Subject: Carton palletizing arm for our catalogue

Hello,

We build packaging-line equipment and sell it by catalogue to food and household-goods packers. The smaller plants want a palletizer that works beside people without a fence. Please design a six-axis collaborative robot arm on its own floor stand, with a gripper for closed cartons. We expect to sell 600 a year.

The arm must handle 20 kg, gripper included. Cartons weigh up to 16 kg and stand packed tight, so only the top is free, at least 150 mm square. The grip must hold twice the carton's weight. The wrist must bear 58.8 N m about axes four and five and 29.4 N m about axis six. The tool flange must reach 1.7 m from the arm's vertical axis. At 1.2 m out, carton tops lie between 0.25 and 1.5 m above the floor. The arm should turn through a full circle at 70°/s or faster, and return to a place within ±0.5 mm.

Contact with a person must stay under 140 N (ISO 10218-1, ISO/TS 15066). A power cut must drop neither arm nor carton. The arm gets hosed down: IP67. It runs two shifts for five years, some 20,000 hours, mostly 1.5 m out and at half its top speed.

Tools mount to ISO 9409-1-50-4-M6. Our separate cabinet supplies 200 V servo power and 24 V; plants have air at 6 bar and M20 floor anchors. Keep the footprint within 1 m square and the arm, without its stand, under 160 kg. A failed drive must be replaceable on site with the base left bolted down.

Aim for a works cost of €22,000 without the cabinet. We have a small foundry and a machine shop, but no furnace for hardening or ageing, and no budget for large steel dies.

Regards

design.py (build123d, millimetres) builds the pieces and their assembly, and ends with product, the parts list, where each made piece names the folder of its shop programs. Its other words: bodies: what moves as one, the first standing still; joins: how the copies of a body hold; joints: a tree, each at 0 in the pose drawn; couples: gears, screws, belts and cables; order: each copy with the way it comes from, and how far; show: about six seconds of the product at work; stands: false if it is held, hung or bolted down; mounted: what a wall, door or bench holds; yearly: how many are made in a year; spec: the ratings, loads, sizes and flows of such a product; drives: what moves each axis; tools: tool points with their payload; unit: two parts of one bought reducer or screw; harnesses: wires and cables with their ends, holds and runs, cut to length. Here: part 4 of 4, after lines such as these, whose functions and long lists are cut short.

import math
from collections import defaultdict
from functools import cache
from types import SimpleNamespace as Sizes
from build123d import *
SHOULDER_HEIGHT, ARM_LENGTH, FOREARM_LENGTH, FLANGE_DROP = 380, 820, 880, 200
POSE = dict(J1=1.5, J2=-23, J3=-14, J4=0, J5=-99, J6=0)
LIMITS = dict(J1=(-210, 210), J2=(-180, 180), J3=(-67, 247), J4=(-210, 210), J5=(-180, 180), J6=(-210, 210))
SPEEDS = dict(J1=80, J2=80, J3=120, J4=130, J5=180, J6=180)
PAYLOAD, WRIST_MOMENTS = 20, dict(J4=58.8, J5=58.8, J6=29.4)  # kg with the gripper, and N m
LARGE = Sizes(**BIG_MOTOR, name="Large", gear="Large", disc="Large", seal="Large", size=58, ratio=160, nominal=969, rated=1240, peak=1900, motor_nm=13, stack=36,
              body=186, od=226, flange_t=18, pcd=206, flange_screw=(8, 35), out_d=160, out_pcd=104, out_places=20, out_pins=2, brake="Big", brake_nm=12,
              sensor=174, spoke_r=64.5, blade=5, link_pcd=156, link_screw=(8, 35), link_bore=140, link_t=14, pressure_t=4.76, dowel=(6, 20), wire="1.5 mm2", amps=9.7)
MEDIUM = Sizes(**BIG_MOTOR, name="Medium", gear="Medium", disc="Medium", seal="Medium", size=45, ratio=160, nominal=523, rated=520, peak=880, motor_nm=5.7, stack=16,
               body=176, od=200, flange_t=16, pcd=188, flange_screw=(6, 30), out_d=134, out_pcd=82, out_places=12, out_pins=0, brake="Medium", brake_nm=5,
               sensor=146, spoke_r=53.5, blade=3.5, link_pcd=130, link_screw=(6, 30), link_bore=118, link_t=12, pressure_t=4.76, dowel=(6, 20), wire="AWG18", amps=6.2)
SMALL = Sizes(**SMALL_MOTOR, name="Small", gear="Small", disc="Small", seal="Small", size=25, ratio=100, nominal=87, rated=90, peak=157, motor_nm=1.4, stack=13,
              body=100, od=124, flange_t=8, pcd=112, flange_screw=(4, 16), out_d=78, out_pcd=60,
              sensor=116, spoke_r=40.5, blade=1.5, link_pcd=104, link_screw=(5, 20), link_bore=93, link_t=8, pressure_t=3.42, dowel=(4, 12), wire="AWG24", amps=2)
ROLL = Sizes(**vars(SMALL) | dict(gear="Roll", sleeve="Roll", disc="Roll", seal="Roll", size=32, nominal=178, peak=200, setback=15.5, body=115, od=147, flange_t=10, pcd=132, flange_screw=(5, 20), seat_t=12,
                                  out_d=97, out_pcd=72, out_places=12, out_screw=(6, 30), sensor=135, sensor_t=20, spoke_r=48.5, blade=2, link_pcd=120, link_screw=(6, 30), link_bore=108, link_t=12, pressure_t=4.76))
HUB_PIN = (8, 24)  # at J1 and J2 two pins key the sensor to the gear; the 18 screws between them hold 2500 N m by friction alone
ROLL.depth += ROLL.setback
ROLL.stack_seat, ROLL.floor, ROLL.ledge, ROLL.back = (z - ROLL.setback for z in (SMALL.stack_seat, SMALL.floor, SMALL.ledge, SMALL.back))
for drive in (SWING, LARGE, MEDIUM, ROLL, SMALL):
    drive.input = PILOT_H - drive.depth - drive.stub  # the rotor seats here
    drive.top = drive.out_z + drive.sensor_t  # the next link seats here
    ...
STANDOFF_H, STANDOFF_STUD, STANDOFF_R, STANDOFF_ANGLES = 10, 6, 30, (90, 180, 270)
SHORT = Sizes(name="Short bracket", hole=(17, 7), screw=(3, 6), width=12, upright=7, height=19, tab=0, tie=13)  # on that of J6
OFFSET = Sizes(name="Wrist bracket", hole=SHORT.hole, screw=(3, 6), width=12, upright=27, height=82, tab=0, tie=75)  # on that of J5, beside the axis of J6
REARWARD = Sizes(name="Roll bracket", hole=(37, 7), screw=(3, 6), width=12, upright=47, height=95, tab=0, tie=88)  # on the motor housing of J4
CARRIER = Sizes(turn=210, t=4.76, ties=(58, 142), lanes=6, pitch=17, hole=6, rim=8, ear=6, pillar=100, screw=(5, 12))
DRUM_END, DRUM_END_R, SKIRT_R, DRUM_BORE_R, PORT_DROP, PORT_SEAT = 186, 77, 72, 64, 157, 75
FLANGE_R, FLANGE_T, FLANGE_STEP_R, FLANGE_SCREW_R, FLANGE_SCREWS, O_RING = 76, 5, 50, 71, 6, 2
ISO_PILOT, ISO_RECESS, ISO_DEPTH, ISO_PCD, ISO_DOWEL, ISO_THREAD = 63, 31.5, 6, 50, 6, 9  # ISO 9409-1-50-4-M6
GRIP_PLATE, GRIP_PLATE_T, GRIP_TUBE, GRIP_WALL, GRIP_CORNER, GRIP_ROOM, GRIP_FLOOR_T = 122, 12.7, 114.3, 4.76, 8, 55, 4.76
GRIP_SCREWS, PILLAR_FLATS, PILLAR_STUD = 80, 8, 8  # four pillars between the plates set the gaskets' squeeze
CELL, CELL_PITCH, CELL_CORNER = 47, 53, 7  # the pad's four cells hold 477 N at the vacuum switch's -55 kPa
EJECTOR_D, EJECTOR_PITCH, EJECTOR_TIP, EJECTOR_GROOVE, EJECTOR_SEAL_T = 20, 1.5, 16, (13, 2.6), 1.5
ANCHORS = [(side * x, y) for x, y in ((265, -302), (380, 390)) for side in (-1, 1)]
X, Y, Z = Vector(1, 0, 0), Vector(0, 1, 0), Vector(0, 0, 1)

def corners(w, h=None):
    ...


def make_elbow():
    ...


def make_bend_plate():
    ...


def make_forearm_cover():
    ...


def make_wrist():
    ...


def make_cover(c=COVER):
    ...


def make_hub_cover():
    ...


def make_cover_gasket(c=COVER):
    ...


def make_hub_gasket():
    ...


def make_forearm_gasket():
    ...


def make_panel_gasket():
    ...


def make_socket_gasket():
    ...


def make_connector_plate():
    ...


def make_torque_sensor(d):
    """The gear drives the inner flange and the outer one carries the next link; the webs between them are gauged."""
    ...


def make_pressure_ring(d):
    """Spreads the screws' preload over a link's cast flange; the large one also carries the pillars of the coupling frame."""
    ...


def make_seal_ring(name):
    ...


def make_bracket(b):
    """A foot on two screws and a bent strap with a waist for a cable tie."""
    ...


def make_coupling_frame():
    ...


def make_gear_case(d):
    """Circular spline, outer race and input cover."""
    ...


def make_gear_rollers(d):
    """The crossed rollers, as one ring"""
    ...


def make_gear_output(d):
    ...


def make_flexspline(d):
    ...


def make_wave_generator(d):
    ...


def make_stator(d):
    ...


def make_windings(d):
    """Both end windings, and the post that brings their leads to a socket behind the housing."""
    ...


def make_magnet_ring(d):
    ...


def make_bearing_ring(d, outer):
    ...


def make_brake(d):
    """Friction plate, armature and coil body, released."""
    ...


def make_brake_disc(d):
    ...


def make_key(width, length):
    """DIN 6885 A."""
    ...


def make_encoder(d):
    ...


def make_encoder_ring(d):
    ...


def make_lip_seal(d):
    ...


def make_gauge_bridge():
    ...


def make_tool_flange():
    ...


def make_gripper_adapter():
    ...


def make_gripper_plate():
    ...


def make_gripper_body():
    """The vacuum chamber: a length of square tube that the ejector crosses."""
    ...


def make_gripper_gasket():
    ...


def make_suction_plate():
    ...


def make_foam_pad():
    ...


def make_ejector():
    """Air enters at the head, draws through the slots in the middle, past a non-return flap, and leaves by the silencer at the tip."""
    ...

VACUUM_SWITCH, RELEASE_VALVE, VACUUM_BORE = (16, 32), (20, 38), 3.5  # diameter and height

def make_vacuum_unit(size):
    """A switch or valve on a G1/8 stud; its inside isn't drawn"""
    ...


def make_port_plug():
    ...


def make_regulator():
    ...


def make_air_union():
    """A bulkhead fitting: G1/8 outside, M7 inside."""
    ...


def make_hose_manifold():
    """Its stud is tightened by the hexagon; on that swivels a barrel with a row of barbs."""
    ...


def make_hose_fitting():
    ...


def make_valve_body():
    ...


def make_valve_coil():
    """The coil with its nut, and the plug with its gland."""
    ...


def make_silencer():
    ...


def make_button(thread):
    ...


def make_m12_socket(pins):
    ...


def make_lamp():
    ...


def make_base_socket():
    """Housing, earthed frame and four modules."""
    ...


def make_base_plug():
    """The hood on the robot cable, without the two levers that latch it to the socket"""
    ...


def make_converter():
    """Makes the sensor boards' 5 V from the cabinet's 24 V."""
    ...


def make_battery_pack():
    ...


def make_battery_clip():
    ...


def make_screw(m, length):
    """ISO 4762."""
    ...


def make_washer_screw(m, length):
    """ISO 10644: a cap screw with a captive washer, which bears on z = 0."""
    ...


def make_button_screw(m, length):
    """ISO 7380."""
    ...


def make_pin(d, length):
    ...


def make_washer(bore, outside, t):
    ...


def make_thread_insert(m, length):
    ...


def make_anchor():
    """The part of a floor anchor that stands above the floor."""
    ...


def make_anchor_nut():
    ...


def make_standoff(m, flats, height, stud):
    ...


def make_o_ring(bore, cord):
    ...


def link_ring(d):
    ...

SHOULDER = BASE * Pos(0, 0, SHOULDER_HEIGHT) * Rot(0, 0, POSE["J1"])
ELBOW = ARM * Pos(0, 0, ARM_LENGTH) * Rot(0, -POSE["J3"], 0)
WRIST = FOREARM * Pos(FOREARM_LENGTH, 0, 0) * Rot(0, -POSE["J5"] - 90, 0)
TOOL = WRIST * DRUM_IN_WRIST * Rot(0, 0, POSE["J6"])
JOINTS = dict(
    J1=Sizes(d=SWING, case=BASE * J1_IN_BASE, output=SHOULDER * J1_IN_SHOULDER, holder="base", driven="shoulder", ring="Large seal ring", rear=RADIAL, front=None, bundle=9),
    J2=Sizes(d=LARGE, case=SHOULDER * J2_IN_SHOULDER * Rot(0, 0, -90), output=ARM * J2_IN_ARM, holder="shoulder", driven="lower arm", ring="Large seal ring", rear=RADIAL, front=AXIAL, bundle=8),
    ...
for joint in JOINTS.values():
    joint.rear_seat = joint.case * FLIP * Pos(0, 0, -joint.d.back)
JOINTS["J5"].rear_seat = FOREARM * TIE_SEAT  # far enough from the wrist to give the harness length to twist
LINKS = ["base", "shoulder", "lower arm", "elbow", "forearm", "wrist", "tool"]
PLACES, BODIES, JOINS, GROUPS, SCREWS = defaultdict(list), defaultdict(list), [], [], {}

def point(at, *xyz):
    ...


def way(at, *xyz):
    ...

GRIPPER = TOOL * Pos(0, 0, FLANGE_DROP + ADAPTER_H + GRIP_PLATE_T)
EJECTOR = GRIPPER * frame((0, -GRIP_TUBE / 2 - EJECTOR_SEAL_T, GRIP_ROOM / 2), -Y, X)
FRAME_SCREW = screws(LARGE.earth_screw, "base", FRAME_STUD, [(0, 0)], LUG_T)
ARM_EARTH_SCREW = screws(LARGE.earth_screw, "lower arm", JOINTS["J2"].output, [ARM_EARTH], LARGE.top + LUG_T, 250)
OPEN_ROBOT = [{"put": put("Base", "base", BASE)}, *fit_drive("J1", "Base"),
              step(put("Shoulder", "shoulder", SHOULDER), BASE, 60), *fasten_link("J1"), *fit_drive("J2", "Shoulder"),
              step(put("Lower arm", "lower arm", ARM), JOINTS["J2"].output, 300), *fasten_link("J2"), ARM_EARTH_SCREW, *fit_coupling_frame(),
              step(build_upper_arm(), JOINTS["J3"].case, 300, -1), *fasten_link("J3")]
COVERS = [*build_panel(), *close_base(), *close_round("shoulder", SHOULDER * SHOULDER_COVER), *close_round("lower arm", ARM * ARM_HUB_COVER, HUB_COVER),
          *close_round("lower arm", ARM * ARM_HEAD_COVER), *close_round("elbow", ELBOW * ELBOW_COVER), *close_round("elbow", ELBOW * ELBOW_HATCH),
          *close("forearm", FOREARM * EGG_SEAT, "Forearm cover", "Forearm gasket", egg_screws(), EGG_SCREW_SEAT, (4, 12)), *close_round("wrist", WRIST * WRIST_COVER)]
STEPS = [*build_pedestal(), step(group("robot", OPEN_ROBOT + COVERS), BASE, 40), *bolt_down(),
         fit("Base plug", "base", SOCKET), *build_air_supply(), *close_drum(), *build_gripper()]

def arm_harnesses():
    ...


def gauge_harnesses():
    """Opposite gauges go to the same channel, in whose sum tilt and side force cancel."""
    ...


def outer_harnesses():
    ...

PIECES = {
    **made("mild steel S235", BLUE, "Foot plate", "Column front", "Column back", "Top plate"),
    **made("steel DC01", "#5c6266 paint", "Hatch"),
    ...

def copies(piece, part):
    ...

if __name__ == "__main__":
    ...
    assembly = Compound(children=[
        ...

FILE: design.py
        *copies("Wrist bracket", make_bracket(OFFSET)),  # Wrist bracket
        *copies("Short bracket", make_bracket(SHORT)),  # Short bracket
        *copies("Elbow", make_elbow()),  # Elbow
        *copies("Medium torque sensor", make_torque_sensor(MEDIUM)),  # Medium torque sensor
        *copies("Elbow seal ring", make_seal_ring("Elbow seal ring")),  # Elbow seal ring
        *copies("Wrist", make_wrist()),  # Wrist
        *copies("Tool seal ring", make_seal_ring("Tool seal ring")),  # Tool seal ring
        *copies("Large pressure ring", make_pressure_ring(LARGE)),  # Large pressure ring
        *copies("Medium pressure ring", make_pressure_ring(MEDIUM)),  # Medium pressure ring
        *copies("Roll pressure ring", make_pressure_ring(ROLL)),  # Roll pressure ring
        *copies("Small pressure ring", make_pressure_ring(SMALL)),  # Small pressure ring
        *copies("Roll bracket", make_bracket(REARWARD)),  # Roll bracket
        *copies("Coupling frame", make_coupling_frame()),  # Coupling frame
        *copies("Bend plate", make_bend_plate()),  # Bend plate
        *copies("Connector plate", make_connector_plate()),  # Connector plate
        *copies("Panel gasket", make_panel_gasket()),  # Panel gasket
        *copies("Socket gasket", make_socket_gasket()),  # Socket gasket
        *copies("Cover gasket", make_cover_gasket()),  # Cover gasket
        *copies("Cover", make_cover()),  # Cover
        *copies("Hub cover gasket", make_hub_gasket()),  # Hub cover gasket
        *copies("Hub cover", make_hub_cover()),  # Hub cover
        *copies("Forearm gasket", make_forearm_gasket()),  # Forearm gasket
        *copies("Forearm cover", make_forearm_cover()),  # Forearm cover
        *copies("Tool flange", make_tool_flange()),  # Tool flange
        *copies("Gripper adapter", make_gripper_adapter()),  # Gripper adapter
        *copies("Gripper plate", make_gripper_plate()),  # Gripper plate
        *copies("Gripper body", make_gripper_body()),  # Gripper body
        *copies("Gripper gasket", make_gripper_gasket()),  # Gripper gasket
        *copies("Suction plate", make_suction_plate()),  # Suction plate
        *copies("Foam pad", make_foam_pad()),  # Foam pad
        *copies("Anchor", make_anchor()),  # Anchor
        *copies("Anchor washer", make_washer(21, 37, 3)),  # Anchor washer
        *copies("Anchor nut", make_anchor_nut()),  # Anchor nut
        *copies("Base washer", make_washer(17, 30, 3)),  # Base washer
        *copies("Gauge bridge", make_gauge_bridge()),  # Gauge bridge
        *copies("Large lip seal", make_lip_seal(LARGE)),  # Large lip seal
        *copies("Large wave generator", make_wave_generator(LARGE)),  # Large wave generator
        *copies("Large flexspline", make_flexspline(LARGE)),  # Large flexspline
        *copies("Large gear case", make_gear_case(LARGE)),  # Large gear case
        *copies("Large crossed rollers", make_gear_rollers(LARGE)),  # Large crossed rollers
        *copies("Large gear output", make_gear_output(LARGE)),  # Large gear output
        *copies("Large magnet ring", make_magnet_ring(LARGE)),  # Large magnet ring
        *copies("Large stator", make_stator(LARGE)),  # Large stator
        *copies("Large windings", make_windings(LARGE)),  # Large windings
        *copies("Big bearing outer ring", make_bearing_ring(LARGE, outer=True)),  # Big bearing outer ring
        *copies("Big bearing inner ring", make_bearing_ring(LARGE, outer=False)),  # Big bearing inner ring
        *copies("Big brake", make_brake(LARGE)),  # Big brake
        *copies("Big brake disc", make_brake_disc(LARGE)),  # Big brake disc
        *copies("Big encoder", make_encoder(LARGE)),  # Big encoder
        *copies("Big encoder ring", make_encoder_ring(LARGE)),  # Big encoder ring
        *copies("Big key", make_key(*LARGE.key)),  # Big key
        *copies("Small key", make_key(*SMALL.key)),  # Small key
        *copies("Roll link O-ring", make_o_ring(*link_ring(ROLL))),  # Roll link O-ring
        *copies("Large link O-ring", make_o_ring(*link_ring(LARGE))),  # Large link O-ring
        *copies("Medium link O-ring", make_o_ring(*link_ring(MEDIUM))),  # Medium link O-ring
        *copies("Small link O-ring", make_o_ring(*link_ring(SMALL))),  # Small link O-ring
        *copies("Roll wave generator", make_wave_generator(ROLL)),  # Roll wave generator
        *copies("Roll flexspline", make_flexspline(ROLL)),  # Roll flexspline
        *copies("Roll gear case", make_gear_case(ROLL)),  # Roll gear case
        *copies("Roll crossed rollers", make_gear_rollers(ROLL)),  # Roll crossed rollers
        *copies("Roll gear output", make_gear_output(ROLL)),  # Roll gear output
        *copies("Standoff", make_standoff(3, 5.5, STANDOFF_H, STANDOFF_STUD)),  # Standoff
        *copies("Small button", make_button(12)),  # Small button
        *copies("Tool socket", make_m12_socket(8)),  # Tool socket
        *copies("Teach button", make_button(16)),  # Teach button
        *copies("Ethernet socket", make_m12_socket(4)),  # Ethernet socket
        *copies("Gripper socket", make_m12_socket(5)),  # Gripper socket
        *copies("Air union", make_air_union()),  # Air union
        *copies("Hose manifold", make_hose_manifold()),  # Hose manifold
        *copies("Small lip seal", make_lip_seal(SMALL)),  # Small lip seal
        *copies("Roll lip seal", make_lip_seal(ROLL)),  # Roll lip seal
        *copies("Small wave generator", make_wave_generator(SMALL)),  # Small wave generator
        *copies("Small flexspline", make_flexspline(SMALL)),  # Small flexspline
        *copies("Small gear case", make_gear_case(SMALL)),  # Small gear case
        *copies("Small crossed rollers", make_gear_rollers(SMALL)),  # Small crossed rollers
        *copies("Small gear output", make_gear_output(SMALL)),  # Small gear output
        *copies("Small magnet ring", make_magnet_ring(SMALL)),  # Small magnet ring
        *copies("Small stator", make_stator(SMALL)),  # Small stator
        *copies("Small windings", make_windings(SMALL)),  # Small windings
        *copies("Small bearing outer ring", make_bearing_ring(SMALL, outer=True)),  # Small bearing outer ring
        *copies("Small bearing inner ring", make_bearing_ring(SMALL, outer=False)),  # Small bearing inner ring
        *copies("Small brake", make_brake(SMALL)),  # Small brake
        *copies("Small brake disc", make_brake_disc(SMALL)),  # Small brake disc
        *copies("Small encoder", make_encoder(SMALL)),  # Small encoder
        *copies("Small encoder ring", make_encoder_ring(SMALL)),  # Small encoder ring
        *copies("Medium lip seal", make_lip_seal(MEDIUM)),  # Medium lip seal
        *copies("Medium wave generator", make_wave_generator(MEDIUM)),  # Medium wave generator
        *copies("Medium flexspline", make_flexspline(MEDIUM)),  # Medium flexspline
        *copies("Medium gear case", make_gear_case(MEDIUM)),  # Medium gear case
        *copies("Medium crossed rollers", make_gear_rollers(MEDIUM)),  # Medium crossed rollers
        *copies("Medium gear output", make_gear_output(MEDIUM)),  # Medium gear output
        *copies("Medium magnet ring", make_magnet_ring(MEDIUM)),  # Medium magnet ring
        *copies("Medium stator", make_stator(MEDIUM)),  # Medium stator
        *copies("Medium windings", make_windings(MEDIUM)),  # Medium windings
        *copies("Medium brake", make_brake(MEDIUM)),  # Medium brake
        *copies("Medium brake disc", make_brake_disc(MEDIUM)),  # Medium brake disc
        *copies("Lamp", make_lamp()),  # Lamp
        *copies("Battery pack", make_battery_pack()),  # Battery pack
        *copies("Battery clip", make_battery_clip()),  # Battery clip
        *copies("Converter", make_converter()),  # Converter
        *copies("Air valve", make_valve_body()),  # Air valve
        *copies("Air valve coil", make_valve_coil()),  # Air valve coil
        *copies("Silencer", make_silencer()),  # Silencer
        *copies("Base socket", make_base_socket()),  # Base socket
        *copies("Base plug", make_base_plug()),  # Base plug
        *copies("Hose fitting", make_hose_fitting()),  # Hose fitting
        *copies("Flange O-ring", make_o_ring(2 * DRUM_BORE_R, O_RING)),  # Flange O-ring
        *copies("Ejector O-ring", make_o_ring(EJECTOR_GROOVE[0], O_RING)),  # Ejector O-ring
        *copies("Sealing ring M6", make_washer(6.2, 10, 1)),  # Sealing ring M6
        *copies("Sealing ring M20", make_washer(20.2, 24, EJECTOR_SEAL_T)),  # Sealing ring M20
        *copies("Pillar", make_standoff(5, PILLAR_FLATS, GRIP_ROOM, PILLAR_STUD)),  # Pillar
        *copies("Frame pillar", make_standoff(5, PILLAR_FLATS, CARRIER.pillar, PILLAR_STUD)),  # Frame pillar
        *copies("Ejector", make_ejector()),  # Ejector
        *copies("Vacuum switch", make_vacuum_unit(VACUUM_SWITCH)),  # Vacuum switch
        *copies("Release valve", make_vacuum_unit(RELEASE_VALVE)),  # Release valve
        *copies("Port plug", make_port_plug()),  # Port plug
        *copies("Regulator", make_regulator()),  # Regulator
        *copies("Dowel 12x24", make_pin(12, 24)),  # Dowel 12x24
        *copies("Dowel 6x20", make_pin(6, 20)),  # Dowel 6x20
        *copies("Dowel 4x12", make_pin(4, 12)),  # Dowel 4x12
        *copies("Dowel 6x55", make_pin(6, 55)),  # Dowel 6x55
        *copies("Dowel 3x30", make_pin(3, 30)),  # Dowel 3x30
        *copies("Hub pin", make_pin(*HUB_PIN)),  # Hub pin
        *copies("Thread insert M4x10", make_thread_insert(4, 10)),  # Thread insert M4x10
        *copies("Thread insert M5x12", make_thread_insert(5, 12)),  # Thread insert M5x12
        *copies("Thread insert M6x16", make_thread_insert(6, 16)),  # Thread insert M6x16
        *copies("Thread insert M8x16", make_thread_insert(8, 16)),  # Thread insert M8x16
        *copies("Button screw M3x6", make_button_screw(3, 6)),  # Button screw M3x6
        *copies("Button screw M4x10", make_button_screw(4, 10)),  # Button screw M4x10
        *copies("Button screw M6x8", make_button_screw(6, 8)),  # Button screw M6x8
        *copies("Button screw M6x10", make_button_screw(6, 10)),  # Button screw M6x10
        *copies("Cap screw M3x6", make_screw(3, 6)),  # Cap screw M3x6
        *copies("Cap screw M3x20", make_screw(3, 20)),  # Cap screw M3x20
        *copies("Cap screw M3x25", make_screw(3, 25)),  # Cap screw M3x25
        *copies("Cap screw M3x35", make_screw(3, 35)),  # Cap screw M3x35
        *copies("Cap screw M4x8", make_screw(4, 8)),  # Cap screw M4x8
        *copies("Cap screw M4x10", make_screw(4, 10)),  # Cap screw M4x10
        *copies("Cap screw M4x12", make_screw(4, 12)),  # Cap screw M4x12
        *copies("Cap screw M4x16", make_screw(4, 16)),  # Cap screw M4x16
        *copies("Cap screw M4x20", make_screw(4, 20)),  # Cap screw M4x20
        *copies("Cap screw M4x40", make_screw(4, 40)),  # Cap screw M4x40
        *copies("Cap screw M4x45", make_screw(4, 45)),  # Cap screw M4x45
        *copies("Cap screw M5x12", make_screw(5, 12)),  # Cap screw M5x12
        *copies("Cap screw M5x20", make_screw(5, 20)),  # Cap screw M5x20
        *copies("Cap screw M5x65", make_screw(5, 65)),  # Cap screw M5x65
        *copies("Cap screw M6x30", make_screw(6, 30)),  # Cap screw M6x30
        *copies("Cap screw M6x50", make_screw(6, 50)),  # Cap screw M6x50
        *copies("Cap screw M8x25", make_screw(8, 25)),  # Cap screw M8x25
        *copies("Cap screw M8x35", make_screw(8, 35)),  # Cap screw M8x35
        *copies("Cap screw M16x45", make_screw(16, 45)),  # Cap screw M16x45
        *copies("Washer screw M5x16", make_washer_screw(5, 16)),  # Washer screw M5x16
        *copies("Washer screw M5x20", make_washer_screw(5, 20)),  # Washer screw M5x20
        *copies("Washer screw M6x30", make_washer_screw(6, 30)),  # Washer screw M6x30
        *copies("Washer screw M8x35", make_washer_screw(8, 35)),  # Washer screw M8x35
        *copies("Washer screw M8x40", make_washer_screw(8, 40)),  # Washer screw M8x40
    ])

AXES = dict(J1=(SHOULDER, Z), J2=(SHOULDER, Y), J3=(ELBOW, -Y), J4=(ELBOW, X), J5=(WRIST, -Y), J6=(TOOL, Z))
product = {
    "name": "Collaborative palletizing robot arm, 20 kg",
    "yearly": 600,
    "pieces": PIECES,
    "bodies": {name: BODIES[name] for name in LINKS + [f"{tag} rotor" for tag in JOINTS]},
    "joins": JOINS,
    # Ranges are the arm's own; the controller's zones keep it off the pedestal, and the gripper off the links.
    "joints": [*({"name": tag, "type": "hinge", "on": LINKS[k], "moves": LINKS[k + 1], "at": point(j.case, 0, 0, j.d.out_z / 2), "axis": way(AXES[tag][0], *AXES[tag][1]),
                  "range": [limit - POSE[tag] for limit in LIMITS[tag]]} for k, (tag, j) in enumerate(JOINTS.items())),
               *({"name": f"{tag} rotor", "type": "hinge", "on": j.holder, "moves": f"{tag} rotor", "at": point(j.case, 0, 0, j.d.back + j.d.bearing_w / 2),
                  "axis": way(AXES[tag][0], *AXES[tag][1] * (1 if j.holder == LINKS[k] else -1))} for k, (tag, j) in enumerate(JOINTS.items()))],
    "couples": [{"follows": f"{tag} rotor", "drive": tag, "ratio": -j.d.ratio, "between": j.generator + j.flexspline, "unit": True} for tag, j in JOINTS.items()],
    "drives": [{"joint": tag, "by": j.stator + j.magnets, "rated": j.d.rated, "peak": j.d.peak, "speed": SPEEDS[tag], "brake": True} for tag, j in JOINTS.items()],
    "tools": [{"on": "Tool flange-1", "at": point(TOOL, 0, 0, FLANGE_DROP), "payload_kg": PAYLOAD}],
    "harnesses": [*arm_harnesses(), *gauge_harnesses(), *outer_harnesses()],
    "order": GROUPS + STEPS,
    "stands": False,
    "mounted": ["Foot plate-1", *(f"Anchor-{k + 1}" for k in range(len(ANCHORS)))],
    "show": [{"move": {"J1": -75, "J2": 62, "J3": 4, "J5": 58}, "seconds": 1.4},
             {"move": {"J2": 25, "J3": 5, "J5": 20}, "seconds": 0.9},
             {"move": {"J1": 100, "J6": 180}, "seconds": 2.4},
             {"move": {"J2": 66, "J3": 16, "J5": 50}, "seconds": 0.9},
             {"move": {"J2": 10, "J3": 20, "J4": 60, "J5": 40, "J6": -45}, "seconds": 1.4},
             {"move": dict.fromkeys(JOINTS, 0), "seconds": 1.5}],
    # 140 kg of arm; the pedestal's 223 kg and the gripper's 2 kg are estimates. Watts are the mean over a cycle.
    "spec": {"grams": 365000, "volts": 200, "watts": 1500, "ip": 67, "mates": [["Tool flange-1", f"PCD {ISO_PCD}"]],
             "loads": [{"on": "Tool flange-1", "newtons": round(PAYLOAD * 9.81), "way": [0, 0, -1], "at": point(TOOL, 0, 0, FLANGE_DROP)},
                       *({"joint": tag, "newton_metres": moment} for tag, moment in WRIST_MOMENTS.items())],
             "flows": [{"of": "air", "bar": 0.75, "in": point(GRIPPER, *corners(CELL_PITCH)[0], GRIP_ROOM + GRIP_FLOOR_T / 2), "out": point(EJECTOR, 0, 0, -GRIP_TUBE), "bore": 3}]},
}
